**Background**

Ceramics studios, art schools and façade workshops want to print clay pieces too large for a desktop machine. A small firm that builds printing machines to order for single customers will supply them. The product is a six-axis arm that carries a screw extruder for clay and other cold pastes, and stands on a wheeled cabinet with its controls.

**Goals**

- With the nozzle upright, print out to 1.2 m from the arm's upright axis, at every height from 0.8 to 1.4 m above the floor, over the half circle in front.
- Carry 10 kg at the tool flange, extruder and paste included.
- Deliver 5 litres of clay an hour, with grit up to 1.5 mm, at tool speeds up to 150 mm/s.
- Return to a point within ±0.5 mm.
- Open for washing without tools wherever clay collects.
- Cost no more than €32,000 to make, at 60 machines a year.

**Constraints**

- Folded, it rolls through a doorway 1.0 m wide and 2.0 m high.
- It weighs at most 400 kg, for goods lifts.
- It prints standing free on a level workshop floor.
- Supply: 400 V, three phases, 5 kW.
- The tool flange follows ISO 9409-1-40-4-M6, so that customers can fit other tools.
- Clay is fed by hand. Openings keep fingers from moving parts to ISO 13857.
- The arm can be moved by hand without drive power (ISO 10218-1).
- It works indoors, among wet clay, wash water and dust.
- The maker has saws, a laser cutter, press brake, welding bay, lathes, machining centres and powder printers. Outside suppliers cast, forge, mould, spin, cut gears, coat and assemble circuit boards.

# The design

**What the clay and the floor demand**

The flange load is 10 kg, or 98 N. The worst case is the arm stretched level, which loads shoulder and elbow most and tries to tip the cabinet. I estimate the masses, to be weighed later, as base 45 kg, turret with drives 69, upper arm 16, elbow 13, forearm 5, wrist 2, harness 5 and filled cabinet 195, of which 161 is steel plate and tube.

**Layout choices**

| Choice | Taken | Rejected, and why |
|---|---|---|
| Extruder on the flange | Upright, 130 mm in front of the flange | In line: the wrist would stand 729 mm above the tip. At 1.4 m height it reaches 160 + √(1260² − 866²) = 1,075 mm, short of 1.2 m |
| Waist drive | Motor beside the axis, spur stage before a hollow reducer | Motor on the axis blocks the cables. Spur stage after the reducer: 0.2 mm of tooth play at 75 mm radius becomes 4.4 mm at the nozzle |
| Castors | At the corners | 100 mm further in, with the wheels turned inward: about 450 N m hold against 412, and braking adds 160, which tips it |
| Covers | Printed | Moulded: 60 sets a year do not repay the moulds within the cost aim |

**Reach**

The shoulder stands 160 mm out and 1,263 mm above the floor. The upper arm is 610 mm and the forearm 650. The controller's zones keep the upper arm at least 32° above level, clear of cabinet and leads. The lowest print height is then the worst: at 0.8 m the nozzle reaches 677 + 475 + 215 = 1,367 mm.

**Torque, axis by axis**

| Axis | Needed, N m | Rated / peak | Drive |
|---|---|---|---|
| 1 waist | 54 kg m² × 4 rad/s² = 216 | 440 / 1,200 | 1.5 kW, 116:1 |
| 2 shoulder | 98 N × 1.475 m + 216 for the arm = 360 | 600 / 1,500 | 2 kW, 121:1 |
| 3 elbow | 98 × 0.865 + 50 = 135 | 240 / 610 | 750 W, 126:1 |
| 4 roll | 98 × 0.215 + 1 for the wrist = 22 | 34 / 74 | 400 W, 80:1 |
| 5 bend | 21, plus 1 for the wrist | 34 / 74 | 200 W, 80:1 |
| 6 flange | under 12 if the centre of mass lies within 0.12 m of the axis | 12 / 23 | 130 W, 50:1 |

The first three axes have cycloidal reducers, whose own main bearings carry the arm from one side. No second bearing or fork is needed there. The wrist axes have strain-wave reducers. The extruder hangs by its middle, with motor above and barrel below, to keep axis 6 lightly loaded.

A closed 60 mm motor for axis 6 is 95 mm long. With a 17 mm reducer it needs 112 mm, and the wrist offers 107. I therefore build a frameless motor into a can. Axis 5's motor lies in the forearm and drives through a toothed belt.

**Moving stiff clay**

The screw is 36 mm across on a 20 mm root, with a pitch of 25 and a flight 4 thick. It displaces π/4 × (36² − 20²) × 21 = 14.8 cm³ a turn. It runs 2 mm clear of the 40 mm bore, so that grit passes; the price is leakage. I estimate 2 cm³/s at 20 rpm and 3 bar, to be tested. A 400 W motor with a 20:1 gearbox gives 23 N m.

Scrapers and vanes on the screw's shank cut clay off the hopper and press it down. Sanitary clamps with wing nuts hold hopper and nozzle. The chute's grid has 8 mm slots, more than 35 mm from the stirrer. It swings aside for lumps, and a sensor then stops the screw.

**Standing free**

Forward, the castors' swivels lie 348 mm from the cabinet's middle and 184 from the waist. With the wheels turned sideways they hold (195 × 0.348 + 114 × 0.184) × 9.81 = 871 N m. The stretched arm tips with about 350. Wheels turned inward stand 38 mm further in, which leaves 756 against 367; braking the shoulder adds 40 kg m² × 4 rad/s² = 160. To keep that margin while moving, the controller limits the tool to 250 mm/s and the shoulder to 4 rad/s². Ballast would spend the mass limit.

**Pieces and processes at 60 a year**

| Pieces | Material | Process and what it asks |
|---|---|---|
| Frame, panels, top plate | Mild steel | Sawn 40 mm tube and laser-cut plate, welded, powder coated |
| Base; turret | Cast iron; ductile iron | Sand cast, walls 7 and 8 mm, drafted; milled seats. Their weight sits low |
| Upper arm, elbow housing, forearm | Aluminium A356, T6 | Sand cast round cores, then milled; light where mass costs torque |
| Wrist body, motor cans, hopper lid, lantern | Aluminium 6061 | Turned, then milled |
| Shafts, tool flange | Steel C45 | Turned |
| Waist gears | 42CrMo4, 16MnCr5 | Turned and hobbed |
| Hopper, screw, barrel, nozzle, bracket | Stainless 304 | Turned, sawn, spun or laser cut; welded where joined |
| Covers, conduit clamps, socket box | PA12 | Powder printed, no tooling |

One pattern per casting is cheaper over 60 a year than milling these hollow shapes from solid. Motors, reducers, drives, controller and pendant are bought, because developing them would break the cost aim.

**Cables that survive the waist**

The harness rises through a 42 mm bore in the waist, leaves the turret's back and follows the arm in corrugated conduit. The leads of axes 5 and 6 continue through the hollow roll drive. The extruder's lead runs outside, with a spare loop behind the base for the waist's turn. Axes 3 to 6 have plugs under covers, so a drive can be changed without drawing a new harness.

**Build and service**

1. Weld and coat the frame; fit castors, floor plugs and electrics.
2. Join turret, waist reducer, base and stand plate, and bolt them to the cabinet.
3. Add the waist and shoulder drives, upper arm, elbow and forearm.
4. Hang the wrist in its fork, then insert axis 6, already tried on the bench.
5. Build the extruder outward from its lid, and close the panels.

For washing, one wing nut and the grid sensor's plug free the hopper, which drops off the screw. A second wing nut frees the nozzle.

**Check against the brief**

| Target | Verdict |
|---|---|
| Reach 1.2 m, front half circle | Met: 1.37 m at the worst height; waist −170° to +100° |
| 10 kg | Met by the drives; the extruder's estimated 9 kg, to be weighed, leaves 1 kg for clay |
| 5 l/h, 1.5 mm grit | To be tested; 7 l/h estimated |
| 150 mm/s | Met: 250 mm/s on castors |
| ±0.5 mm | To be tested; waist gear play gives 0.2 / 75 / 32.5 × 1,635 = 0.13 mm |
| Washing without tools | Met; the nozzle's tip is washed in place, and changing it takes a spanner |
| Doorway | Met: 0.84 m wide and 1.81 m high, folded |
| 400 kg | To be weighed before release: 360 kg by estimate, without the filter covers and seals still to come |
| Free standing | Met within the speed limits above |
| 400 V, 5 kW | To be tested; motor ratings total 5.4 kW, but do not peak together when printing |
| ISO 13857 | Missed at the nozzle: nothing yet stops the screw when the nozzle is taken off; a second sensor there must. Its place has to be worked out: the clamp's halves and the nozzle's 64 mm rim must pass it, which keeps it over 5 mm from the 54 mm body, where the grid's sensor has 1 mm. The closed grid complies. So does the lantern: its two 7 mm holes for the coupling's key lie 15 mm from the turning coupling and need 5, where a 16 mm window would need 120. The fan's 4 mm slots lie 8 mm from its blades and need 2, where 7 mm slots would need 20. The grid sensor's stop is to be tested |
| ISO 9409-1-40-4-M6 | Met: four M6 on a 40 mm circle, 25 mm pilot, 6 mm dowel |
| Wet clay, wash water, dust | Missed at the cabinet, else to be tested; the cabinet's slots have no filter and must not be hosed. Splashes could reach 400 V parts, so slots and fan need filter covers and the panels seals, all to IP54, and the cooling must be worked out anew. Rubber plugs close the floor's four rod holes, which would let splashes in from below; an anchor rod takes its plug's place, and its nut then needs a sealing washer |
| ISO 10218-1 hand release | To be tested: a battery frees one brake at a time, but the push that each geared axis then needs is not yet known; shoulder and elbow must be slung first. Left unslung, they fall for as long as the release button is held |
| €32,000 | Not costed; every piece has to be priced before release. Castings, printed covers and bought drives serve the aim |

Weak spots, of which the first stays open:

- The hopper holds about 1.4 litres, or 2.7 kg of clay, but only 1 kg may go in. At 5 l/h that lasts about six minutes. Nothing yet prevents a full load, which would hang 11.7 kg on the flange. The hopper must shrink to what the weighed extruder leaves, or the extruder must become lighter. Whether such short fills suit the buyer is still to be asked.
- Full arm speed needs the cabinet's floor anchored with four rods. Without them it can tip the cabinet. Printing needs only 150 mm/s, so the maker locks the controller to the limits above before delivery, under a password that the customer does not get, with or without rods.
- A hard run into the waist stop bends its 11 mm neck, and the stop must then be replaced.

To the buyer: the model that follows does not yet contain the nozzle's sensor, the filter covers and the panel seals asked for above. Each of them keeps someone from being hurt, so the machine is not released until all are in.

design.py (build123d, millimetres) builds the pieces and their assembly, and ends with product, the parts list, where each made piece names the folder of its shop programs. Its other words: bodies: what moves as one, the first standing still; joins: how the copies of a body hold; joints: a tree, each at 0 in the pose drawn; holds_by: the pair that keeps a setting, or hand, or load; stops: copies that meet at the end of a range; couples: gears, screws, belts and cables; cables: drawn only; order: each copy with the way it comes from, and how far; show: about six seconds of the product at work; yearly: how many are made in a year; spec: the ratings, loads, sizes and flows of such a product; drives: what moves each axis; tools: tool points with their payload; unit: two parts of one bought reducer or screw. Part 1 of 6:

FILE: design.py
"""Six-axis arm with a screw extruder for clay and other cold pastes, on its wheeled control cabinet."""

import math
from bisect import bisect
from collections import namedtuple
from functools import cache
from itertools import accumulate

from build123d import *


# ---------------------------------------------------------------- Kinds of feature
Holes = namedtuple("Holes", "face points d depth kind fine", defaults=[0])  # kind: clear, sunk (countersunk), flat, blind, ream, socket (reamed blind), tap (blind, depth of thread) or thread (through); fine: a fine pitch
Recess = namedtuple("Recess", "floor d height lead", defaults=[0])  # round, from its floor up; lead: chamfer at its mouth
Pocket = namedtuple("Pocket", "floor w h r height")
PITCH = {3: 0.5, 4: 0.7, 5: 0.8, 6: 1, 8: 1.25, 10: 1.5, 12: 1.75, 14: 1.5, 16: 2}  # M14 is the grease plugs' fine thread
TAP_DRILL = {3: 2.5, 4: 3.3, 5: 4.2, 6: 5, 8: 6.8, 10: 8.5, 12: 10.2, 14: 12.5, 16: 14}
CLEAR = {3: 3.4, 4: 4.5, 5: 5.5, 6: 6.6, 8: 9, 10: 11, 12: 13.5, 16: 17.5}
HEAD = {3: 5.5, 4: 7, 5: 8.5, 6: 10, 8: 13, 10: 16, 12: 18, 16: 24}
BUTTON = {4: (7.6, 2.2), 5: (9.5, 2.75), 6: (10.5, 3.3)}
WASHER = {4: (12, 1), 6: (12, 1.6), 8: (16, 1.6), 10: (20, 2)}  # hardened and captive, under the heads that clamp cast aluminium to a reducer, or a hub on a shaft's end
DOWEL = {3: 12, 5: 12, 6: 16, 8: 20, 10: 24}  # ISO 2338: the length of each diameter, half of it in each piece
DIAMOND_LAND, DIAMOND_FLANK, DIAMOND_FIT = 0.2, 30, 0.01  # a diamond pin's two lands, in diameters; the angle of the flanks that fall away from them; its shank's interference (m6)
Terminal = namedtuple("Terminal", "hole outside reach barrel high")  # an earth core's ring terminal, its barrel bent upright
TERMINAL_3, TERMINAL_6, TERMINAL_T = Terminal(3.2, 5.5, 5.5, 3.3, 7), Terminal(6.4, 12, 11, 4, 8), 0.8
DRILL_POINT, RUN_OUT, SINK = 140, 3, 0.6  # point angle; pitches of plain hole under a blind thread; depth of countersinks
STOCK, LEAD, PLAY = 3, 0.5, 0.04  # machining stock on castings, lead-in chamfers, clearance of pilots
EDGE_BREAK = 0.3  # on the cut edges that a hand meets; it is machined and not drawn
WIDE_PLAY, RACE_FIT, RING_FIT = 0.12, 0.02, 0.006  # clearance of the deep milled pilots; interference of the 37 bearings in aluminium, and of the other rings (k5, M6)
X, Y, Z = Vector(1, 0, 0), Vector(0, 1, 0), Vector(0, 0, 1)
CENTRE = [(0, 0)]
UP = (Align.CENTER, Align.CENTER, Align.MIN)


def face(x, y, z, out=Z):
    """The plane through a point that looks out of the metal."""
    return Plane((x, y, z), x_dir=Y if abs(Vector(out).X) > 0.9 else X, z_dir=out)


def polar(r, angle):
    return r * math.cos(math.radians(angle)), r * math.sin(math.radians(angle))


def circle(pcd, n, start=0):
    return [polar(pcd / 2, start + 360 * k / n) for k in range(n)]


def corners(w, h):
    return [(w / 2, h / 2), (-w / 2, h / 2), (-w / 2, -h / 2), (w / 2, -h / 2)]


def pairs(*points):
    return [(x, side * y) for x, y in points for side in ((1, -1) if y else (1,))]


def through(holes, on, depth):
    """Clearance holes in another piece, for the screws of these tapped holes."""
    return Holes(on, holes.points, CLEAR[holes.d], depth, "clear")


def facing(holes):
    """The same holes in the piece that lies against their face."""
    return holes._replace(face=Plane(holes.face.origin, x_dir=holes.face.x_dir, z_dir=-holes.face.z_dir), points=[(x, -y) for x, y in holes.points])


def dowelled(on, points, d):
    return Holes(on, points, d, DOWEL[d] / 2 + 2, "socket")


def zero_mark(on, depth=3):
    """A drilled dot. Each axis has one on either side of its joint, and is mastered with the two in line"""
    return Holes(on, CENTRE, 3, depth, "blind")


# ---------------------------------------------------------------- Axes
WAIST_X = 164  # axis 1 from the cabinet's middle
SHOULDER_OUT, SHOULDER_UP = 160, 420
UPPER_ARM, ELBOW_OFFSET, FOREARM, FLANGE_OUT, SCREW_OUT = 610, 20, 650, 85, 130
ARM_SLOPE, FOREARM_SLOPE, FLANGE_SLOPE = 172, 10.5, 4.5
ARM_FACE = 125  # outputs of reducers 2 and 3 from the arm's middle plane
SEAM = 315  # axis 4's seam from the elbow
SHOULDER_RANGE, ELBOW_RANGE = (-185, 65), (-137, 163)  # from the upper arm level and forward, and from the arm stretched

# ---------------------------------------------------------------- End stops of axes 2 and 3: a lug cast on the upper arm, with a buffer on each flank, meets a lug cast beside the reducer
EndStop = namedtuple("EndStop", "middle free half inner outer foot buffer")  # free: the angle that the axis leaves out; half, inner, outer, foot: half angle, radii and root of the fixed lug
OVERRUN, LUG_DRAFT, LUG_MARGIN = 2, 1.5, 6  # degrees from the range's end to the stop; the arm's lug reaches so far past its buffers
BUFFER_Z, BUFFER_H, BUFFER_FLOOR = 119, 16, 4  # from the arm's middle plane; height; thickness under the screw's head
SHOULDER_STOP = EndStop(180 - sum(SHOULDER_RANGE) / 2, 360 + SHOULDER_RANGE[0] - SHOULDER_RANGE[1], 20, 96, 134, 80, 20)  # takes 130 J at 29 kN, with 25 MPa in the lugs
ELBOW_STOP = EndStop(sum(ELBOW_RANGE) / 2, 360 + ELBOW_RANGE[0] - ELBOW_RANGE[1], 9, 77, 107, 56, 15)  # takes 50 J at 16 kN, with 70 MPa in the lugs


def buffer_angle(stop):
    """From the middle of the upper arm's lug to the face of either buffer."""
    return stop.free / 2 - OVERRUN - stop.half


def buffer_taps(stop, on):
    flanks = [Rot(0, 0, side * buffer_angle(stop)) * Pos((stop.inner + stop.outer) / 2, -side * stop.buffer, BUFFER_Z) * Rot(-side * (90 + LUG_DRAFT), 0, 0) for side in (1, -1)]
    return [Holes(Plane(on * flank), CENTRE, 5, 10, "tap") for flank in flanks]


# ---------------------------------------------------------------- Cabinet
CABINET, CABINET_H, CASTOR_H, CASTOR_PAD = 760, 675, 128, 20
SKIN, FLOOR_T, TOP_T, TUBE, TUBE_WALL, TUBE_R = 1.5, 5, 8, 40, 3, 4
BOTTOM_Z = CASTOR_H + CASTOR_PAD
TOP_Z = BOTTOM_Z + CABINET_H
FRAME = CABINET - 2 * SKIN
POST_AT, RAIL_L, POST_L = (FRAME - TUBE) / 2, FRAME - 2 * TUBE, CABINET_H - FLOOR_T - TOP_T
POST_Z = BOTTOM_Z + FLOOR_T
PANEL_W, PANEL_H = FRAME, CABINET_H - TOP_T
PANEL_ROWS = (TUBE / 2, POST_L / 2, POST_L - 16)  # screws, from the foot of a post
PANEL_SCREWS = [(side * POST_AT, FLOOR_T + z) for z in PANEL_ROWS for side in (1, -1)] + [(0, FLOOR_T + PANEL_ROWS[0])]
PANEL_HOLES = Holes(face(0, 0, SKIN), PANEL_SCREWS, 7, SKIN, "clear")
SLOTS, SLOT_PITCH, SLOT_W, SLOT_L, SLOT_AT = 11, 21.5, 10, 136, (-76, 190)
CASTOR_AT, CASTOR_PLATE, CASTOR_BOLTS, CASTOR_WHEEL, CASTOR_TRAIL = corners(696, 684), (85, 100), (60, 80), (100, 32), 38
TIE_DOWNS, RIVET_NUT = corners(560, 620), (9, 14.5, 6.5)  # holes in the floor for M12 anchor rods; diameter, length and thread of the M6 rivet nuts
BEAM_AT, BOARD_RAILS = 195, (260, 720)  # beams under the arm, and rails for the back plate
RAIL_SPOTS = (-290, 0, 290)
BACK_PLATE = (640, 500, 4)
FAN, FAN_BOLTS, FAN_AT, ISOLATOR_AT, MAINS_AT, LEAD_AT, GUARD_AT, EARTH_AT = 120, 105, (120, 520), (-120, 520), (240, 90), (-240, 90), (0, 90), (160, 76)
FLOOR_EARTH, PLATE_EARTH = (-220, 200), (-250, -200)
CONSOLE_W, CONSOLE_OUT, CONSOLE_NOSE, CONSOLE_ROOT = 690, 132, 70, 120
CONSOLE_RIB = (3, CONSOLE_W - 4 * SKIN, 20)  # under the top's inner edge
SCREEN, SCREEN_CUT, SCREEN_AT = (118, 168), (104, 154), (-66, -238)
RED_AT, GREEN_AT, STOP_AT, BUTTON_HOLE = (-82, 150), (-82, 212), (-72, 275), 22.5
SELECTOR_AT, RELEASE_AT = (-212, 510), (-150, 510)  # the brake release, in the shelter of the console
POWER_GLAND_AT, FLOOR_GLAND_AT, GLAND, POWER_GLAND = (-28, -60), (-66, -290), 20, 32
GLAND_SIZE = {20: (24, 13.2), 32: (36, 20.2)}  # across the flats, and bore
STAND = (360, 380, 20)  # the plate between cabinet and base
STAND_TONGUE = (374, 212)  # from axis 1, and across: it is the floor of the base's connector housing
STAND_HOLES = Holes(face(0, 0, STAND[2]), corners(290, 310), CLEAR[12], STAND[2], "clear")
TOP_HOLES = STAND_HOLES._replace(face=face(WAIST_X, 0, TOP_T), depth=TOP_T)
PENDANT, PENDANT_AT, PENDANT_LEAN, PENDANT_LIFT = (300, 190, 36), (-115, -240), Rot(0, 13, 0) * Rot(13, 0, 0), 82
COIL_AT, COIL_R, COIL_START = (-100, -300), 133, 195  # the pendant's spare lead

# ---------------------------------------------------------------- Bought drives
Servo = namedtuple("Servo", "side pilot pcd screw shaft reach length cap flange")
SERVO_130 = Servo(130, 110, 145, 8, 22, 55, 163, 25, 12)
SERVO_80 = Servo(80, 70, 90, 6, 19, 35, 120, 15, 8)
SERVO_60 = Servo(60, 50, 70, 5, 14, 30, 85, 10, 7)
SERVO_SCREW = Servo(60, 50, 70, 5, 14, 30, 97, 8, 7)
GREASE_PLUG = (14, 10)
KEY = {14: (5, 2), 19: (6, 2.5), 22: (6, 2.5)}  # DIN 6885: width (h9, so never over its size), and height above the shaft
Cycloid = namedtuple("Cycloid", "flange body pcd n screw seat thick length hub out_pcd out_screw bore ratio start")  # start: angle of the case's first screw
REDUCER_1 = Cycloid(222, 182, 204, 8, 10, 72, 20, 81, 150, 120, 10, 68, 32.54, 22.5)
REDUCER_2 = Cycloid(184, 148, 166, 12, 8, 45, 20, 76, 128, 100, 10, 38, 121, 210)
REDUCER_3 = Cycloid(145, 112, 130, 12, 6, 38, 16, 62, 96, 72, 8, 33, 126, 0)
RATIO_4, RATIO_5, RATIO_6, RATIO_SCREW = 80, 80, 50, 20
MODULE, PINION_TEETH, GEAR_TEETH, BACKLASH, GEAR_W, GEAR_Z = 1.5, 28, 100, 0.1, 14, 257
GEAR_CENTRES = MODULE * (PINION_TEETH + GEAR_TEETH) / 2
PULLEY_TEETH, BELT_PITCH, BELT_W, BELT_L = 30, 3, 9, 420
BELT_CENTRES = (BELT_L - PULLEY_TEETH * BELT_PITCH) / 2


def case_bolts(reducer):
    return circle(reducer.pcd, reducer.n, reducer.start)


def case_dowel(reducer):
    return [polar(reducer.pcd / 2, reducer.start - 540 / reducer.n)]


def output_dowel(reducer, side=1):
    return [(0, side * reducer.out_pcd / 2)]


def output_bolts(reducer):
    return circle(reducer.out_pcd, 8, 22.5)


def motor_bolts(servo):
    return circle(servo.pcd, 4, 45)


# ---------------------------------------------------------------- Base: z up from its foot, connectors toward -x
DRUM_R, DRUM_H, BASE_WALL, BASE_DRAFT, FOOT_STOCK = 168, 260, 7, 1.2, 6
DECK_Z, DECK_T, DECK_WAY = 165, 13, 60  # carries reducer 1
HOUSING_PLAN = [(-380, 88), (-235, 88), (-200, 100), (-90, 100)]
HOUSING_TILT, HOUSING_FOOT, HOUSING_H, SHELF_L = 16, -368, 198, 74
SLOPE = Location((HOUSING_FOOT, 0, 0), (0, HOUSING_TILT, 0))  # x inward and z up the sloping back
BACK = Plane(SLOPE * Plane((0, 0, 100), x_dir=Y, z_dir=-X).location)
SHELF = Plane(SLOPE * Pos(32, 0, HOUSING_H))
CONNECTOR_PLATE, CONNECTOR_WINDOW = (148, 172, 3), Pocket(BACK.offset(-14), 112, 136, 12, 14)
CONNECTOR_TAPS = Holes(BACK, corners(132, 150), 5, 12, "thread")
POWER_AT, DATA_AT, POWER_HOLE, DATA_HOLE = (-28, -40), (34, -44), 40, 22
BOX_TAPS = Holes(SHELF, corners(32, 108), 4, 11, "thread")
BOX_WAY = Holes(SHELF, CENTRE, 24, 11, "clear")
FOOT_TAPS = Holes(face(0, 0, 0, -Z), corners(206, 206), 16, 28, "tap")
STAND_DOWELS = Holes(STAND_HOLES.face, pairs((0, 152)), 10, STAND[2], "ream")
FOOT_DOWEL = dowelled(FOOT_TAPS.face, STAND_DOWELS.points[:1], STAND_DOWELS.d)  # one dowel locates the base; the other only clocks it, in a slot that points at the first
FOOT_SLOT = Pocket(face(*STAND_DOWELS.points[0], FOOT_DOWEL.depth, -Z), FOOT_DOWEL.d + PLAY, FOOT_DOWEL.d + 2, FOOT_DOWEL.d / 2, FOOT_DOWEL.depth)
DECK_SEAT = Recess(face(0, 0, DECK_Z), REDUCER_1.hub + PLAY, STOCK, LEAD)
DECK_HOLES = Holes(face(0, 0, DECK_Z), output_bolts(REDUCER_1), CLEAR[10], DECK_T, "clear")
DECK_DOWEL = Holes(DECK_HOLES.face, output_dowel(REDUCER_1, -1), REDUCER_1.out_screw, DECK_T + STOCK, "ream")
GREASE_WAY, DRAIN_PORT = 8, face(0, DRUM_R - 3, DECK_Z - DECK_T, Y)  # the waist's old grease leaves down the carrier, and along a rib under the deck
DECK_GREASE = Holes(DECK_HOLES.face, output_dowel(REDUCER_1), GREASE_WAY, DECK_T - 1, "blind")
BASE_FAR = dict(
    grease_way=Holes(DRAIN_PORT, CENTRE, GREASE_WAY + 2, DRAIN_PORT.origin.Y - REDUCER_1.out_pcd / 2 + 6, "blind"),
    grease=Holes(DRAIN_PORT, CENTRE, GREASE_PLUG[0], 13, "tap"),
    mark=zero_mark(face(0, DRUM_R - 4, DRUM_H - 10, Y)))
DRAINS = [Holes(Plane((*polar(DRUM_R - 3, a), DECK_Z + STOCK + 3.5), z_dir=polar(1, a)), CENTRE, 8, 17, "blind") for a in (60, 120)]  # from the deck out through the far wall
TOOLING_HOLES, DECK_PLUG_L = Holes(face(0, 0, DECK_Z + STOCK), circle(260, 8, 22.5), 8, DECK_T + 2 * STOCK, "thread", 1), 8  # they hold the casting on the mill, and are then plugged with sealant
DECK_SPOTS = Holes(face(0, 0, DECK_Z - DECK_T - 2, -Z), DECK_HOLES.points, 20, 2, "flat")
STOP, STOP_X, STOP_Z, STOP_LUG, STOP_PAD = (62, 36, 63), -213, 198, 29, (10, 10, 3)
STOP_FOOT, STOP_HEAD, STOP_NECK, STOP_SLIT = 20, 12, 11, 6  # the turret's finger meets the head of the stop's tongue, whose neck bends to take the blow; a bent stop is renewed
STOP_BOSS, STOP_BOSS_Z, STOP_PLAY = (86, 102), (156, 220), 0.5  # the stop's foot stands in a slot between two lugs, on a boss that reaches under the housing's roof
STOP_SEAT = Pocket(face(STOP_X - 8, STOP_PLAY / 2, STOP_Z), STOP[0] + 38, STOP[1] + STOP_PLAY, 10, 30)
STOP_HOLES = Holes(face(STOP_X, -STOP[1] / 2 - STOP_LUG, STOP_Z + 12, -Y), [(2, 0), (22, 0)], CLEAR[8], STOP_LUG, "clear")
BASE_EARTH = Holes(face(-184, -96, 121, -Y), CENTRE, 6, 8, "thread")
BASE_FACES = (Pocket(BACK, 200, 236, 10, STOCK + 2), Pocket(SHELF, 80, 220, 10, 10))
BASE_SIDE = (Holes(STOP_HOLES.face.offset(5), STOP_HOLES.points, 16, 5, "flat"), STOP_HOLES, Holes(BASE_EARTH.face.offset(4), CENTRE, 16, 4, "flat"), BASE_EARTH)
BOX, BOX_WALL, BOX_LID, BOX_POSTS = (62, 128, 24), 3.2, [(-47, 24), (31, 24), (19, 66), (-47, 66)], pairs((0, 55))
BOARD, BOARD_Z, BOARD_HOLES, TAPPING_PILOT = (50, 92, 1.6), 22, corners(41, 83), 2.2
BOX_SEAM = (-30, 2, 1)  # across the lid: place, width and depth
TOOL_OUTLET = face(BOX_LID[0][0], -36, 45, -X)  # the extruder's socket

# ---------------------------------------------------------------- Turret: in the base's coordinates
TURRET_SEAT = DECK_Z + REDUCER_1.seat
DISC_R, DISC_Z, DISC_RIM, DISC_TOP, SKIRT_R = 163, 264, 279, 291, 116
COLLAR_R, COLLAR_Z = 130, 246  # closes the pinion's room under the disc
RING_R, RING_NEAR, RING_FAR, TURRET_WALL = 112, -108, 28, 8
UPRIGHT = [(266, -116, 198, -98, 26, (4, 3), 0), (300, -112, 236, -100, 26, (4, 3.2), 0), (345, -92, 262, -101, 26, (4, 3.6), 0), (385, -38, 266, -101, 25, (4, 4), 0),
           (430, 22, 262, -100, 24, (4, 4), 0), (475, 80, 236, -98, 23, (4, 4), 0)]
FINGER, FINGER_W = [(160, 292), (186, 284), (206, 262), (207, 222), (183, 222), (183, 256), (174, 266), (160, 266)], 20
MOTOR_1_Z, MOTOR_2_Y, OUTLET_X, OUTLET_Z, EYE_X, EYE_Z = 312, -28, -116, 326, 190, 527
UNDER, RING_FRONT = face(0, 0, TURRET_SEAT, -Z), face(SHOULDER_OUT, REDUCER_2.seat - ARM_FACE, SHOULDER_UP, -Y)
PAD_1, PAD_2 = face(0, GEAR_CENTRES, MOTOR_1_Z), face(SHOULDER_OUT, MOTOR_2_Y, SHOULDER_UP, Y)
GREASE_PORT = face(0, GEAR_CENTRES + 64, DISC_TOP, Y)  # into the pinion's room
TURRET_BELOW = dict(
    rim=Recess(face(0, 0, DISC_Z, -Z), 2 * DISC_R + 16, 8),
    seat=Recess(UNDER, 2 * SKIRT_R + 6, 8),
    pilot=Recess(UNDER.offset(-11), REDUCER_1.body + WIDE_PLAY, 11, LEAD),
    gear_room=Recess(UNDER.offset(-40), 160, 29),
    seal=Recess(UNDER.offset(-48), 62, 8, LEAD),
    way=Recess(UNDER.offset(-56), 52, 8),
    taps=Holes(UNDER, case_bolts(REDUCER_1), 10, 18, "tap"),
    dowel=dowelled(UNDER, case_dowel(REDUCER_1), REDUCER_1.screw))
TURRET_ABOVE = dict(
    pad=Pocket(PAD_1, 200, 134, 10, 8),
    pilot=Recess(PAD_1.offset(-5), SERVO_130.pilot + PLAY, 5, LEAD),
    pinion_room=Recess(PAD_1.offset(-60), 52, 55),
    taps=Holes(PAD_1, motor_bolts(SERVO_130), 8, 16, "tap"),
    eye_seat=Holes(face(EYE_X, 0, EYE_Z + 8), CENTRE, 28, 8, "flat"),
    eye=Holes(face(EYE_X, 0, EYE_Z), CENTRE, 10, 18, "thread"))
TURRET_STUDS = Holes(face(0, -100, 0, -Y), [(-44, 310), (196, 291)], 6, 10, "tap")  # earth point, plugged fixing
CLIP_STUD = Holes(face(0, -80, 0, -Y), [(-80, 338)], 6, 10, "tap")  # the upper arm passes over the conduit's clip
TURRET_NEAR = dict(
    seat=Recess(RING_FRONT, REDUCER_2.flange + 4, -RING_NEAR + RING_FRONT.origin.Y),
    pilot=Recess(RING_FRONT.offset(-33), REDUCER_2.body + PLAY, 33, LEAD),
    taps=Holes(RING_FRONT, case_bolts(REDUCER_2), 8, 16, "tap"),
    dowel=dowelled(RING_FRONT, case_dowel(REDUCER_2), REDUCER_2.screw),
    stud_seats=Holes(TURRET_STUDS.face.offset(4), TURRET_STUDS.points, 18, 4, "flat"),
    studs=TURRET_STUDS,
    clip_seat=Holes(CLIP_STUD.face.offset(8), CLIP_STUD.points, 26, 8, "flat"),
    clip=CLIP_STUD)
TURRET_FAR = dict(
    pad=Recess(PAD_2, 176, STOCK + 1),
    pilot=Recess(PAD_2.offset(-5), SERVO_130.pilot + PLAY, 5, LEAD),
    seal=Recess(PAD_2.offset(-13), 47, 8, LEAD),
    way=Recess(PAD_2.offset(-24), 40, 11),
    taps=Holes(PAD_2, motor_bolts(SERVO_130), 8, 21, "thread"),
    grease_way=Holes(GREASE_PORT, CENTRE, 8, 42, "clear"),
    grease=Holes(GREASE_PORT, CENTRE, GREASE_PLUG[0], 14, "tap"),
    vent_way=Holes(PAD_2, [(0, -73)], GREASE_WAY, 20, "clear"),  # the shoulder's outlet, at the top of its room
    vent=Holes(PAD_2, [(0, -73)], GREASE_PLUG[0], 12.5, "tap"),
    mark=zero_mark(face(0, DISC_R, DISC_Z + 6, Y), 2))
TURRET_MARK = zero_mark(face(SHOULDER_OUT + RING_R - 1, RING_NEAR + 16, SHOULDER_UP, X))
OUTLET = face(OUTLET_X, 0, OUTLET_Z, -X)
TURRET_BACK = dict(pad=Recess(OUTLET, 72, STOCK + 1), taps=Holes(OUTLET, circle(54, 2, 90), 5, 9, "tap"))

# ---------------------------------------------------------------- Upper arm: x from axis 2 to axis 3, z outward
ARM_PARTING, ARM_BACK, ARM_BOSS, ARM_FLOOR, CAP_Z, CAP_T = 144, 130, ARM_FACE - 3, 145, 168, 3
ARM_ROWS = [(x, -half, half, ARM_BACK, top, (4, 5), ARM_PARTING) for x, half, top in (
    (-95, 95, 196), (10, 94, 208), (90, 85, 217), (180, 73, 216), (260, 62, 212), (340, 54, 208), (425, 49, 205), (490, 51, 202), (550, 63, 198), (605, 74, 193), (685, 75, 186))]
SCOOP_ROWS = [(x, -half, half, floor, floor + 60, 2, floor + 30) for x, half, floor in (
    (104, 62, 219), (150, 58, 208), (210, 52, 202), (290, 45, 197), (360, 39, 193), (425, 36, 191), (480, 41, 188), (530, 52, 186), (590, 60, 186))]
ARM_ROOM_ROWS = [(x, -half, half, ARM_BACK + 7, top, (3.5, 4), ARM_PARTING) for x, half, top in (
    (110, 74, 205), (150, 69, 200), (210, 61, 194), (290, 51, 189), (360, 45, 186), (425, 41, 183), (480, 42, 180), (528, 49, 178))]
CORE_HOLES, CORE_HOLE_D = (185, 320, 455), 38
SHOULDER_DISH, ELBOW_DISH, DISH_DRAFT = (70, 52, 44), 58, 4  # radii at the floor; the shoulder's is drawn out along the arm
CAP_SPANS, CLAMPS_AT, CLAMP_SPAN, CLAMP_Z, CLAMP_W, CLAMP_EAR = (102, 86), (310, 370), 58, 210, 28, 13
CONDUIT, CONDUIT_ROOT, CONDUIT_BORE, CONDUIT_PITCH, CONDUIT_RIB = 42, 39, 36, 4, 1.2  # corrugated conduit NW 36; ribs in clamps and sleeves lie in its grooves
SLEEVE, SLEEVE_COLLAR, CLIP_SQUEEZE, CLIP_BAND, CLIP_REACH = (45, 16), (48, 4), 0.4, 1.2, 32  # the sleeve on each end of the conduit, and the clip round the lower one
CLIP_AXIS = (0, -CLIP_REACH, (SLEEVE[0] - CLIP_SQUEEZE) / 2 + CLIP_BAND)
ARM_LUGS = ((SHOULDER_STOP, Location()), (ELBOW_STOP, Pos(UPPER_ARM, 0, 0) * Rot(0, 0, 180)))
BUFFER_TAPS = [holes for stop, on in ARM_LUGS for holes in buffer_taps(stop, on)]
ARM_INSIDE = dict(
    shoulder_face=Recess(face(0, 0, ARM_BOSS, -Z), REDUCER_2.hub + 30, STOCK + 1),
    elbow_face=Recess(face(UPPER_ARM, 0, ARM_BOSS, -Z), REDUCER_3.hub + 30, STOCK + 1),
    shoulder_pilot=Recess(face(0, 0, ARM_FACE, -Z), REDUCER_2.hub + PLAY, 3, LEAD),
    elbow_pilot=Recess(face(UPPER_ARM, 0, ARM_FACE, -Z), REDUCER_3.hub + PLAY, 3, LEAD),
    shoulder_holes=Holes(face(0, 0, ARM_FACE, -Z), output_bolts(REDUCER_2), CLEAR[10], ARM_FLOOR - ARM_FACE + STOCK, "clear"),
    elbow_holes=Holes(face(UPPER_ARM, 0, ARM_FACE, -Z), output_bolts(REDUCER_3), CLEAR[8], ARM_FLOOR - ARM_FACE + STOCK, "clear"),
    shoulder_dowel=Holes(face(0, 0, ARM_FACE, -Z), output_dowel(REDUCER_2, -1), REDUCER_2.out_screw, ARM_FLOOR - ARM_FACE + STOCK, "ream"),
    elbow_dowel=Holes(face(UPPER_ARM, 0, ARM_FACE, -Z), output_dowel(REDUCER_3, -1), REDUCER_3.out_screw, ARM_FLOOR - ARM_FACE + STOCK, "ream"),
    shoulder_mark=zero_mark(face(0, ARM_ROWS[0][1], ARM_PARTING + 4, -Y)),
    elbow_mark=zero_mark(face(ARM_ROWS[-1][0], 0, ARM_PARTING + 4, X)))
CLAMP_POINTS = pairs(*((x, CLAMP_SPAN / 2) for x in CLAMPS_AT))
ARM_OUTSIDE = dict(
    shoulder_floor=Recess(face(0, 0, ARM_FLOOR), 126, STOCK + 1),
    elbow_floor=Recess(face(UPPER_ARM, 0, ARM_FLOOR), 104, STOCK + 1),
    shoulder_cap=Holes(face(0, 0, ARM_FLOOR), circle(CAP_SPANS[0], 2), 5, 10, "tap"),
    elbow_cap=Holes(face(UPPER_ARM, 0, ARM_FLOOR), circle(CAP_SPANS[1], 2), 5, 10, "tap"),
    grease=Holes(face(0, 0, ARM_FLOOR), [(0, 0), (UPPER_ARM, 0)], GREASE_PLUG[0], ARM_FLOOR - ARM_FACE, "thread"),  # a key reaches the input gears' screws through these too
    clamp_seats=Holes(face(0, 0, CLAMP_Z + 4), CLAMP_POINTS, 32, 4, "flat"),
    clamps=Holes(face(0, 0, CLAMP_Z), CLAMP_POINTS, 5, 11, "tap"))

# ---------------------------------------------------------------- Elbow housing: x along the forearm from axis 3, z along axis 3
ELBOW_ROWS = [(-92, -90, 90, -66, 66, 3.2, 0), (8, -89, 89, -66, 66, 3.2, 0), (70, -74, 91, -66, 66, 3, 0), (130, -54, 88, -64, 64, 2.7, 0), (200, -42, 84, -62, 62, 2.3, 0),
              (260, -39, 81, -60, 60, 2.1, 0), (SEAM + STOCK, -38, 78, -58, 58, 2, 0)]
ELBOW_WALL, POT_R, POT_TOP, MOTOR_3_Z, HATCH_R, HATCH_Z, ROLL_SEAT = 7, 86, 104, 47, 61, -70, 277
ELBOW_TAIL, ELBOW_LUG, ELBOW_PADS = [(-70, 52), (-128, 17), (-80, -30)], (-18, -104), ((64, 90), (208, 83))
POT_SEAT, PAD_3, ELBOW_END = face(0, 0, ARM_FACE - REDUCER_3.seat), face(0, 0, MOTOR_3_Z, -Z), face(SEAM - 0.5, ELBOW_OFFSET, 0, X)
ELBOW_CLAMP, ELBOW_ENTRY, ENTRY_D = (150, 44, 83), (122, -20, 66), 30
ELBOW_NEAR = dict(
    seat=Recess(POT_SEAT, REDUCER_3.flange + 4, POT_TOP - POT_SEAT.origin.Z),
    pilot=Recess(POT_SEAT.offset(-26), REDUCER_3.body + PLAY, 26, LEAD),
    taps=Holes(POT_SEAT, case_bolts(REDUCER_3), 6, 16, "tap"),
    dowel=dowelled(POT_SEAT, case_dowel(REDUCER_3), REDUCER_3.screw),
    clamp_seats=Holes(face(*ELBOW_CLAMP).offset(4), circle(CLAMP_SPAN, 2, 90), 32, 4, "flat"),
    clamp=Holes(face(*ELBOW_CLAMP), circle(CLAMP_SPAN, 2, 90), 5, 13, "tap"),
    entry_seat=Recess(face(*ELBOW_ENTRY), ENTRY_D + 16, 4),
    entry=Holes(face(*ELBOW_ENTRY), CENTRE, ENTRY_D, 34, "flat"))
ELBOW_FAR = dict(
    rim=Recess(face(0, 0, HATCH_Z, -Z), 2 * HATCH_R + 36, STOCK + 1),
    hatch=Holes(face(0, 0, HATCH_Z, -Z), circle(2 * HATCH_R + 14, 4, 45), 4, 8, "tap"),
    pad=Recess(PAD_3, 114, STOCK + 1),
    pilot=Recess(PAD_3.offset(-3), SERVO_80.pilot + PLAY, 3, LEAD),
    seal=Recess(PAD_3.offset(-11), 42, 8, LEAD),
    way=Recess(PAD_3.offset(-17), 34, 6),
    taps=Holes(PAD_3, motor_bolts(SERVO_80), 6, 14, "thread"),
    vent=Holes(PAD_3, [(0, -48)], GREASE_PLUG[0], 17, "tap"))  # the elbow's grease outlet, beside the motor
ELBOW_MARKS = (zero_mark(face(0, POT_R - 1, POT_TOP - 10, Y)), zero_mark(face(SEAM - 10, ELBOW_OFFSET, -59, -Z), 1.5))
ROLL_FLANGE, ROLL_THICK, ROLL_BOLTS, CAN_D, CAN_FLANGE = 110, 22, circle(102, 12, 15), 80, 6
ELBOW_FRONT = dict(
    end=Recess(ELBOW_END, 124, STOCK + 2),
    seat=Recess(ELBOW_END.offset(ROLL_SEAT - SEAM + 0.5), ROLL_FLANGE + WIDE_PLAY, SEAM - 0.5 - ROLL_SEAT, LEAD),
    way=Recess(ELBOW_END.offset(ROLL_SEAT - SEAM - 21.5), CAN_D + 2, 22),
    taps=Holes(ELBOW_END.offset(ROLL_SEAT - SEAM + 0.5), ROLL_BOLTS, 4, 13.5, "tap"))

# ---------------------------------------------------------------- Forearm: x along axis 4 from the elbow, z along axis 5
FOREARM_ROWS = [(SEAM - STOCK, -58, 58, -58, 58, 2, 0), (350, -59, 59, -61, 58, 2.1, 0), (400, -60, 60, -72, 59, (2.4, 2.8), 0), (460, -60, 60, -80, 60, (3, 4), 0),
                (560, -53, 53, -80, 60, (3.6, 4.5), 0), (645, -46, 46, -80, 59, (4, 5), 0), (FOREARM + 46, -46, 46, -79, 57, (4, 5), 0)]
BELT_COVER_ROWS = [(x, -half, half, -deep, -25, (2, n), -40) for x, half, deep, n in (
    (412, 54.5, 74, 2.6), (464, 57.5, 92, 4), (560, 51.5, 92, 4), (645, 47.5, 92, 4), (FOREARM + 47.5, 47.5, 92, 4))]
FOREARM_WALL, COVER_WALL, CHEEK, GAP, THROAT, NEAR_COVER_X, FAR_COVER_X = 6, 2.5, 45, 35, FOREARM - 76, 438, 420
ROLL_FACE, ROLL_HUB, ROLL_OUT_BOLTS, ROLL_DOWEL_R, REAR_WALL = SEAM + 3, 70, circle(48, 8, 22.5), 27, 10
PLATE_SPACER = (4.3, 8, 10)  # bore, outside and length
MOTOR_5_X, MOTOR_5_Z, PULLEY_Z = FOREARM - BELT_CENTRES, -CHEEK - PLATE_SPACER[2], -86
WINDOW, WINDOW_X, THROAT_HOLE = (106, 66, 8), 496, 62
MOTOR_PLATE, PLATE_BOLTS, PLATE_SLOT = (80, 92, 5), corners(56, 77), 4
BEND_FLANGE, BEND_BOLTS, BEND_OUT_BOLTS, BEND_DOWEL, BEND_PILOT = 85, circle(79, 12, 15), circle(23, 6), (19, 30), 73
NEAR_SIDE, FAR_SIDE, FOREARM_END = face(0, 0, CHEEK), face(0, 0, -CHEEK, -Z), face(SEAM + 0.5, 0, 0, -X)
FOREARM_NEAR = dict(
    seat=Pocket(face(NEAR_COVER_X + 140, 0, CHEEK), 280, 150, 10, 20),
    bearing=Recess(face(FOREARM, 0, GAP - STOCK - 1), 37 - RACE_FIT, CHEEK - GAP + STOCK + 1, LEAD),
    cover=Holes(NEAR_SIDE, pairs((474, 39), (562, 37), (646, 34), (684, 0)), 4, 6.5, "tap"))
FOREARM_FAR = dict(
    seat=Pocket(face(FAR_COVER_X + 145, 0, -CHEEK, -Z), 290, 150, 10, 40),
    pilot=Recess(face(FOREARM, 0, -GAP + STOCK + 1, -Z), BEND_PILOT + PLAY, CHEEK - GAP + STOCK + 1, LEAD),
    taps=Holes(face(FOREARM, 0, -CHEEK, -Z), BEND_BOLTS, 3, CHEEK - GAP + STOCK, "thread"),
    plate=Holes(face(MOTOR_5_X, 0, -CHEEK, -Z), PLATE_BOLTS, 4, 6.5, "tap"),
    cover=Holes(FAR_SIDE, pairs((432, 28), (540, 41), (604, 38)), 4, 6.5, "tap"))
FOREARM_FORK = Pocket(face(THROAT + 75, -62, 0, Y), 150, 2 * GAP, 10, 124)
FOREARM_PAD = (402, 47, 0, Y)  # on the parting line
FOREARM_REAR = dict(
    end=Recess(FOREARM_END, 124, STOCK + 2),
    pilot=Recess(FOREARM_END.offset(SEAM + 0.5 - ROLL_FACE), ROLL_HUB + PLAY, ROLL_FACE - SEAM - 0.5, LEAD),
    way=Recess(FOREARM_END.offset(-17), 36, 14.5),
    holes=Holes(FOREARM_END.offset(SEAM + 0.5 - ROLL_FACE), ROLL_OUT_BOLTS, CLEAR[6], REAR_WALL + STOCK, "clear"),
    dowel=Holes(FOREARM_END.offset(SEAM + 0.5 - ROLL_FACE), [(ROLL_DOWEL_R, 0)], 6, REAR_WALL + STOCK, "ream"))
BACK_FACE = Recess(face(ROLL_FACE + REAR_WALL, 0, 0, X), 62, 4)
FOREARM_MARKS = (zero_mark(face(SEAM + 10, 0, -59, -Z), 2), zero_mark(face(FOREARM, 45, -40, Y), 2))
DRIVE_PLUG = (44, 13, 10)  # of axes 3 to 6; a half of it passes the roll tube and the trunnion

# ---------------------------------------------------------------- Drives of axes 4 and 6: z forward along each axis
Frameless = namedtuple("Frameless", "od stack gap bore end")  # end: length of the end windings
MOTOR_4, MOTOR_6, STATOR_4_Z, STATOR_6_Z = Frameless(70, 18, 51, 40, 5), Frameless(50, 14, 35, 26, 4), -63, 30
Brake = namedtuple("Brake", "od length encoder pcd bore hub")  # hub: across the flats of the hexagon on which the lined disc slides
BRAKE_4, BRAKE_6, BRAKE_4_Z, BRAKE_6_Z = Brake(68, 20, 13, 60, 25, 30), Brake(40, 22, 11, 33, 8, 13), -85, 15
HUB_NOSE, DISC_FLOAT, RING_W, RING_SET = 2, 0.1, 6, 8  # the hub lies between the bearing's inner ring, so far behind the brake's face, and the encoder's ring, which a set screw of this length holds
GENERATOR_SEAT, GENERATOR_WAY = (47, 58), 13  # on axis 6 an end screw clamps the wave generator to the shaft's shoulder; a key reaches it through the output
BOND, FLAT, PRESS = 0.04, 0.7, 0.05  # gap of bonded seats, depth of driving flats, interference of pressed ones
BEARINGS = {"6805": (25, 37, 7), "6800": (10, 19, 5), "6902": (15, 28, 7)}
Circlip = namedtuple("Circlip", "groove slot thick lug back gap")  # DIN 472: each holds a rotor's bearing on its shoulder, however warm the housing is
CLIP_4, CLIP_6, CLIP_4_Z, CLIP_6_Z = Circlip(39, 1.6, 1.5, 5.4, 3.6, 7), Circlip(20, 1.1, 1, 4.1, 2.2, 5), BRAKE_4_Z + 9, BRAKE_6_Z + 7
ROLL_BODY, ROLL_INPUT, ROLL_BORE = 72, 28, 21
CAN = [(CAN_D, BRAKE_4_Z, -CAN_FLANGE), (ROLL_FLANGE, -CAN_FLANGE, 0)]
CAN_BORE = [(33, BRAKE_4_Z, BRAKE_4_Z + 2), (37 - RACE_FIT, BRAKE_4_Z + 2, -71), (67, -71, STATOR_4_Z), (MOTOR_4.od + BOND, STATOR_4_Z, -25), (ROLL_BODY + PLAY, -25, 0)]
CAN_GROOVE = Recess(face(0, 0, CLIP_4_Z), CLIP_4.groove, CLIP_4.slot)
CAN_HOLES = Holes(face(0, 0, 0), ROLL_BOLTS, CLEAR[4], CAN_FLANGE, "clear")
CAN_TAPS = Holes(face(0, 0, BRAKE_4_Z, -Z), circle(BRAKE_4.pcd, 3), 3, 14, "thread")
CAN_WAY = Pocket(face(0, -31, STATOR_4_Z - 16, -Y), 7, 30, 3.2, 10)  # the stator's lead lies in this slot, inside the can's diameter
CAN_EARTH = Holes(CAN_TAPS.face, [polar(37, 116)], 3, 6.5, "tap")
SHAFT_4_END, STEP_4_Z, STEP_6_Z = BRAKE_4_Z - 31, BRAKE_4_Z + HUB_NOSE + LEAD, BRAKE_6_Z + HUB_NOSE + LEAD
SHAFT_4 = [(BRAKE_4.bore - PLAY, SHAFT_4_END, STEP_4_Z), (25 + RING_FIT, STEP_4_Z, CLIP_4_Z), (27.5, CLIP_4_Z, -65), (MOTOR_4.bore - BOND, -65, -44), (44, -44, -27)]
SHAFT_4_BORE = [(ROLL_BORE, SHAFT_4_END, -40), (ROLL_INPUT + BOND, -40, -27)]
SHAFT_4_FLAT = Pocket(face(BRAKE_4.bore / 2 - FLAT, 0, STEP_4_Z - 22.2, X), 40, 44, 6, 2)
SHAFT_4_SET = [Holes(face(0, 22 * side, -34, Y * side), CENTRE, 4, 8.5, "thread") for side in (1, -1)]
# Axis 6 is built and tried on the bench in its own can, which six screws hold on the wrist body; with the can off, a puller draws the trunnion from inside
WRIST_BACK, WRIST_FRONT, WRIST_NOSE, WRIST_D, WRIST_ROOM, NOSE_D, NOSE_COLLAR, WRIST_FLAT, NOSE_SEAT, NOSE_CASE = -32, 22, 80, 82, 52, 67, 8, GAP - 1, 50, 62
WRIST_BODY, WRIST_BORE = [(WRIST_D, WRIST_BACK, WRIST_FRONT)], [(WRIST_ROOM, WRIST_BACK, WRIST_FRONT)]
NOSE_CAN = [(WRIST_ROOM - WIDE_PLAY, BRAKE_6_Z, WRIST_FRONT), (WRIST_D, WRIST_FRONT, WRIST_FRONT + NOSE_COLLAR), (NOSE_D, WRIST_FRONT + NOSE_COLLAR, WRIST_NOSE)]
NOSE_BORE = [(16, BRAKE_6_Z, BRAKE_6_Z + 2), (19 - RING_FIT, BRAKE_6_Z + 2, 25), (47, 25, STATOR_6_Z), (MOTOR_6.od + BOND, STATOR_6_Z, NOSE_SEAT), (NOSE_CASE + PLAY, NOSE_SEAT, WRIST_NOSE)]
NOSE_GROOVE = Recess(face(0, 0, CLIP_6_Z), CLIP_6.groove, CLIP_6.slot)
WRIST_TAPS = Holes(face(0, 0, WRIST_FRONT), pairs(*(polar(37, a) for a in (45, 90, 135))), 3, 9, "tap")
NOSE_HOLES = through(WRIST_TAPS, WRIST_TAPS.face.offset(NOSE_COLLAR), NOSE_COLLAR)
WRIST_MARK, NOSE_MARK = zero_mark(face(0, WRIST_D / 2, 0, Y), 1.5), zero_mark(face(NOSE_D / 2, 0, WRIST_NOSE - 4, X), 0.8)
WRIST_FLATS = [Pocket(face(WRIST_FLAT * side, 0, 6, X * side), 70, 110, 10, 7) for side in (1, -1)]
WRIST_OPENING = Recess(face(26.5, 0, 0, -X), 32, 26.5 + WRIST_FLAT, LEAD)
WRIST_HOLES = Holes(face(WRIST_FLAT, 0, 0, X), BEND_OUT_BOLTS, CLEAR[5], 8, "clear")
WRIST_PILOT = Holes(face(WRIST_FLAT, 0, 0, X), CENTRE, 12, 8, "ream")
WRIST_DOWEL = dowelled(WRIST_PILOT.face, [polar(*BEND_DOWEL)], 5)
NOSE_TAPS = Holes(face(0, 0, NOSE_SEAT), circle(56, 8, 22.5), 3, 9, "tap")
BRAKE_6_TAPS = Holes(face(0, 0, BRAKE_6_Z, -Z), circle(BRAKE_6.pcd, 3), 3, 10, "thread")
WRIST_WAY = Holes(face(0, 0, BRAKE_6_Z, -Z), [polar(21.4, 180)], 4, 10, "clear")
NOSE_EARTH = Holes(BRAKE_6_TAPS.face, [polar(23, 214)], 3, 6, "tap")
WRIST_CAP_TAPS = Holes(face(0, 0, WRIST_BACK, -Z), circle(64, 4, 45), 3, 8, "tap")
SHAFT_6 = [(BRAKE_6.bore - PLAY, BRAKE_6_Z - 32, STEP_6_Z), (10 + RING_FIT, STEP_6_Z, CLIP_6_Z), (11.5, CLIP_6_Z, 28), (MOTOR_6.bore - BOND, 28, 45), (29, 45, GENERATOR_SEAT[0]),
           (8 - PLAY, GENERATOR_SEAT[0], GENERATOR_SEAT[1] - LEAD)]
SHAFT_6_TAP = Holes(face(0, 0, SHAFT_6[-1][2]), CENTRE, 4, 10, "tap")
SHAFT_6_FLATS = [Pocket(face(4 - FLAT, 0, z, X), 30, 44, 6, 2) for z in (STEP_6_Z - 22.2, 71)]
TRUNNION = [(WRIST_OPENING.d + PRESS, -6, 0), (34.4, 0, 2.5), (28, 2.5, 4), (25 + RING_FIT, 4, 11)]
TRUNNION_BORE = [(19, -6, 11)]
FLANGE_Z, FLANGE_HUB, HUB_PLAY = FLANGE_OUT - 10, 18, 0.06  # the play lets the reducer's hub and the round dowel beside it go in together
FLANGE, FLANGE_BORE = [(50, FLANGE_Z, FLANGE_OUT)], [(FLANGE_HUB + HUB_PLAY, FLANGE_Z, FLANGE_OUT - 6), (25, FLANGE_OUT - 6, FLANGE_OUT)]  # ISO 9409-1-40-4-M6
FLANGE_TAPS = Holes(face(0, 0, FLANGE_OUT), circle(40, 4, 45), 6, 10, "thread")
FLANGE_DOWEL = Holes(face(0, 0, FLANGE_OUT), [(0, 20)], 6, 10, "ream")
FLANGE_HOLES = Holes(face(0, 0, FLANGE_OUT), circle(38, 8, 22.5), CLEAR[3], 10, "clear")
FLANGE_SINKS = Holes(face(0, 0, FLANGE_OUT), FLANGE_HOLES.points, 6, 3.5, "flat")
FLANGE_CLOCKING = Holes(face(0, 0, FLANGE_OUT), [(19, 0)], 3, 10, "ream")
FLANGE_MARK = zero_mark(face(FLANGE[0][0] / 2, 0, FLANGE_OUT - 3, X), 1)
GEAR_BORE, GEAR_BOLTS, PINION_HUB = 60, circle(76, 6), (38, 27)
GEAR_HOLES = Holes(face(0, 0, GEAR_W), GEAR_BOLTS, CLEAR[5], GEAR_W, "clear")
PINION_W = GEAR_W + 4
PINION_SET = Holes(face(PINION_HUB[0] / 2, 0, PINION_W + 14, X), CENTRE, 6, 7, "thread")

# ---------------------------------------------------------------- Extruder for cold paste: z up the screw from the flange's axis, x away from the flange
BRACKET_W, BRACKET_T, BRACKET_LOW, SHELF_Z, SHELF_T, GUSSET, GUSSET_T = 80, 8, -35, 37, 10, (62, 66), 5
SHELF_WINDOW, SHELF_WINDOW_X = (64, 44, 8), -80
TOP_CLAMP, LOW_CLAMP, GASKET, FERRULE_RIM, FERRULE_TAPER = 8, -257, 1.6, 2.85, 20  # sanitary ferrules, DIN 32676
TOP_BEAD, LOW_BEAD, BEAD_R, BEAD_DEPTH, GASKET_FREE = 122, 56.5, 2, 1.6, 2  # DIN 32676: the ring grooves for the gaskets' beads; a gasket's web before it is squeezed
RING_SCREW_OUT, RING_LUG, RING_TURNS = 22, 10, (30, -75)  # a clamp's screw from the ferrule's rim, where the wing nut turns clear of the band; its lugs; the way that the upper and the lower one points
TOP_FERRULE, LOW_FERRULE, HOPPER_D, HOPPER_T, BARREL_D = 130, 64, 114.3, 2, 54
SHELL_TOP, CONE_TOP, CONE_FOOT, CONE_KNEE, NOZZLE_CONE, NOZZLE_END, TIP_END = -14, -128, -198, 4.2, -296, -329, -342
SCREW_D, SCREW_ROOT, SCREW_PITCH, FLIGHT, FLIGHT_TOP, FLIGHT_END, SHANK_END = 36, 20, 25, 4, -120, -290, 72  # 15 cm3 a turn
FLIGHT_TURNS = 6.75  # both ends of the flight are milled blunt
BARREL_BORE, SCREW_SEAL = SCREW_D + 4, (SCREW_ROOT, 35, 7)  # the flight runs 2 clear of the wall, which passes the grit in the clay
LID_SPIGOT, LANTERN_TOP, LANTERN_D, GEARBOX = 34, 99, 61, (27, 24, 47)  # gearbox: output flange, ring gear, input block
CHUTE, CHUTE_SLOPE, CHUTE_MOUTH, CHUTE_RIM, CHUTE_START = (90, 50, 1.5), 32, (133, -20), (95, 7), 33
CHUTE_AXIS = Location((CHUTE_MOUTH[0], 0, CHUTE_MOUTH[1]), (0, -CHUTE_SLOPE, 0))  # x up the chute, from its mouth
CHUTE_L = (CHUTE_MOUTH[0] - CHUTE_START) / math.cos(math.radians(CHUTE_SLOPE))
INLET, INLET_Z, INLET_BOW = (80, 52), -78, 10  # the opening under the chute
# The grid lies on the chute's rim and swings aside, so that lumps and a tamper go in. A safety sensor under its edge stops the screw before a gap of 8 opens
GRID_T, GRID_SLOTS, GRID_SLOT, GRID_PITCH = 4, (7, 2), (8, 36), (13, 44)  # ISO 13857: slots of 8, and the stirrer over 20 beyond them; each bar bears 900 N
GRID_Z, HINGE_X, HINGE_Y, SENSOR_X, GRID_LUG = CHUTE_MOUTH[1] + CHUTE_RIM[1], 34, 57, -33, (89, 24, 5)  # from the mouth's middle, on its far side
GRID_SWING, GRID_STOP_R, GRID_PIVOT, WAVE_WASHER, SENSOR_L, SENSOR_GAP = 110, 18, (6, 5), (6.4, 12, 0.5), 44, 1
PIVOT_TAP, GRID_STOP_TAP, SENSOR_TAP = (Holes(face(x, HINGE_Y, GRID_LUG[2]), CENTRE, d, GRID_LUG[2], "thread", fine) for x, d, fine in ((HINGE_X, 5, 0), (HINGE_X - GRID_STOP_R, 4, 0), (SENSOR_X, 12, 1)))
# The stirrer is welded to the screw's shank: two scrapers cut the clay off shell and cone, and right-handed vanes between them press it from above the inlet down into the flight
STIRRER_R, STIRRER_W, SCRAPER_T, SCRAPER_ARMS, SCRAPER_END = 52.5, 10, 5, (-22, -36, -102, -116), -178  # upper and lower edge of each arm
VANES, VANE_T, VANE_RISE, VANE_Z = 3, 3, 30, -107  # each makes half a turn
VANE_SLOPE = math.degrees(math.asin(VANE_RISE / (2 * STIRRER_R - STIRRER_W)))

def ferrule(d, neck, at, way):
    """The steps of a ferrule's rim and its tapered back, above (1) or below (-1) a clamp's middle."""
    a, b = at + way * GASKET / 2, at + way * (GASKET / 2 + FERRULE_RIM)
    c = b + way * (d - neck) / 2 * math.tan(math.radians(FERRULE_TAPER))
    return [(d, a, b), (d, b, c, neck)] if way > 0 else [(neck, c, b, d), (d, b, a)]


def bead_groove(d, at, way):
    """The middle circle of the groove in the face of the ferrule above (1) or below (-1) a clamp's middle: diameter and height."""
    return d, at + way * (GASKET / 2 + BEAD_DEPTH - BEAD_R)


LID_GROOVE, HOPPER_GROOVE, BARREL_GROOVE, NOZZLE_GROOVE = (bead_groove(d, at, way) for d, at in ((TOP_BEAD, TOP_CLAMP), (LOW_BEAD, LOW_CLAMP)) for way in (1, -1))
LID_RIM, HOPPER_RIM = ferrule(TOP_FERRULE, HOPPER_D, TOP_CLAMP, 1), ferrule(TOP_FERRULE, HOPPER_D, TOP_CLAMP, -1)
BARREL_RIM, NOZZLE_RIM = ferrule(LOW_FERRULE, BARREL_D, LOW_CLAMP, 1), ferrule(LOW_FERRULE, BARREL_D, LOW_CLAMP, -1)
HOPPER_BORE, LID_TOP, THRUST_Z = HOPPER_D - 2 * HOPPER_T, SHELF_Z + SHELF_T + 3, 3
SEAL_Z = THRUST_Z - 3 - SCREW_SEAL[2]
LID = [(48, SEAL_Z, THRUST_Z), (HOPPER_BORE - 0.1, THRUST_Z, LID_RIM[0][1]), *LID_RIM, (62, LID_RIM[1][2], SHELF_Z), (LID_SPIGOT, SHELF_Z, LID_TOP)]
LID_BORE = [(SCREW_SEAL[1], SEAL_Z, SEAL_Z + SCREW_SEAL[2]), (33, SEAL_Z + SCREW_SEAL[2], THRUST_Z + 12), (25, THRUST_Z + 12, 18), (28 - RING_FIT, 18, LID_TOP)]
SPACER, SPACER_BORE = [(27.9, 25, LID_TOP - 7)], [(25, 25, LID_TOP - 7)]
LID_TAPS = Holes(face(0, 0, SHELF_Z), circle(42, 6), 4, 10.5, "tap")
LID_VENT = Holes(face(48, 0, LID_RIM[1][2]), CENTRE, 8, LID_RIM[1][2] - 3, "thread")
LANTERN_Z = SHELF_Z + SHELF_T
LANTERN = [(LANTERN_D, LANTERN_Z, LANTERN_TOP - 7), (80, LANTERN_TOP - 7, LANTERN_TOP)]
LANTERN_RELIEF = 1  # over the lid's spigot, so that the screws clamp the shelf however thin it is rolled
LANTERN_BORE = [(LID_SPIGOT + PLAY, LANTERN_Z, LID_TOP + LANTERN_RELIEF), (25, LID_TOP + LANTERN_RELIEF, LANTERN_Z + 6), (SERVO_SCREW.pilot + PLAY, LANTERN_Z + 6, LANTERN_TOP)]
LANTERN_HOLES = through(LID_TAPS, face(0, 0, LANTERN_Z, -Z), 6)
LANTERN_TAPS = Holes(face(0, 0, LANTERN_TOP), motor_bolts(SERVO_SCREW), 5, 7, "thread")
LANTERN_KEYS = Holes(face(0, -31, 0, -Y), [(0, 64), (0, 84)], 7, 9, "clear")  # the coupling's set screws and their key pass; ISO 13857: round holes of 7, from 5 before the coupling
LANTERN_SQUARE = 62
COUPLING, COUPLING_BORE = [(18, LID_TOP, 52), (24, 52, 54), (30, 54, 92)], [(14 + PLAY, LID_TOP, 92)]  # its nose rests on the bearing's inner ring, and the keyway cuts clean through it
COUPLING_SET = Holes(face(0, -15, 0, -Y), LANTERN_KEYS.points, 6, 11, "thread")
AUGER = [(7, FLIGHT_END - 10, FLIGHT_END, SCREW_ROOT), (SCREW_ROOT, FLIGHT_END, THRUST_Z), (15 + RING_FIT, THRUST_Z, LID_TOP - 1), (14, LID_TOP - 1, SHANK_END)]
KEY_SEAT = Pocket(face(4, 0, SHANK_END - 11, X), KEY[14][0], 20, KEY[14][0] / 2 - 0.01, 3)  # DIN 6885 A 5 x 5 x 20
FERRULE, FERRULE_BORE = [(HOPPER_D, SHELL_TOP, HOPPER_RIM[0][1]), *HOPPER_RIM], [(HOPPER_BORE, SHELL_TOP, HOPPER_RIM[1][2])]
BARREL_SPIGOT = (50, LOW_CLAMP - 4)  # centres gasket and nozzle, and bottoms when the gasket is squeezed
BARREL = [(*BARREL_SPIGOT, BARREL_RIM[0][1]), *BARREL_RIM, (BARREL_D, BARREL_RIM[1][2], CONE_FOOT), (44, CONE_FOOT, CONE_FOOT + HOPPER_T)]
BARREL_INSIDE = [(BARREL_BORE, BARREL_SPIGOT[1], CONE_FOOT + HOPPER_T)]
TIP_THREAD, TIP_TOP = 10, NOZZLE_END + 11
NOZZLE = [(13, NOZZLE_END, NOZZLE_CONE, BARREL_D), (BARREL_D, NOZZLE_CONE, NOZZLE_RIM[0][1]), *NOZZLE_RIM]
NOZZLE_BORE = [(TIP_THREAD, NOZZLE_END, TIP_TOP), (TIP_THREAD, TIP_TOP, TIP_TOP + 0.4, 12), (12, TIP_TOP + 0.4, FLIGHT_END - 4, BARREL_BORE), (BARREL_BORE, FLIGHT_END - 4, BARREL_SPIGOT[1]),
               (BARREL_SPIGOT[0] + PLAY, BARREL_SPIGOT[1], NOZZLE_RIM[1][2])]
TIP = [(7, TIP_END, TIP_END + 4, 12), (12, TIP_END + 4, NOZZLE_END), (7.6, NOZZLE_END, NOZZLE_END + 3), (TIP_THREAD, NOZZLE_END + 3, TIP_TOP)]
TIP_BORE, TIP_FLATS = [(5, TIP_END, TIP_TOP)], [Pocket(face(0, 5 * side, TIP_END, Y * side), 30, 22, 6, 2) for side in (1, -1)]
CENTRING, CENTRING_BORE = [(25 - PLAY, -5, BRACKET_T - 1)], [(15, -5, BRACKET_T - 1)]
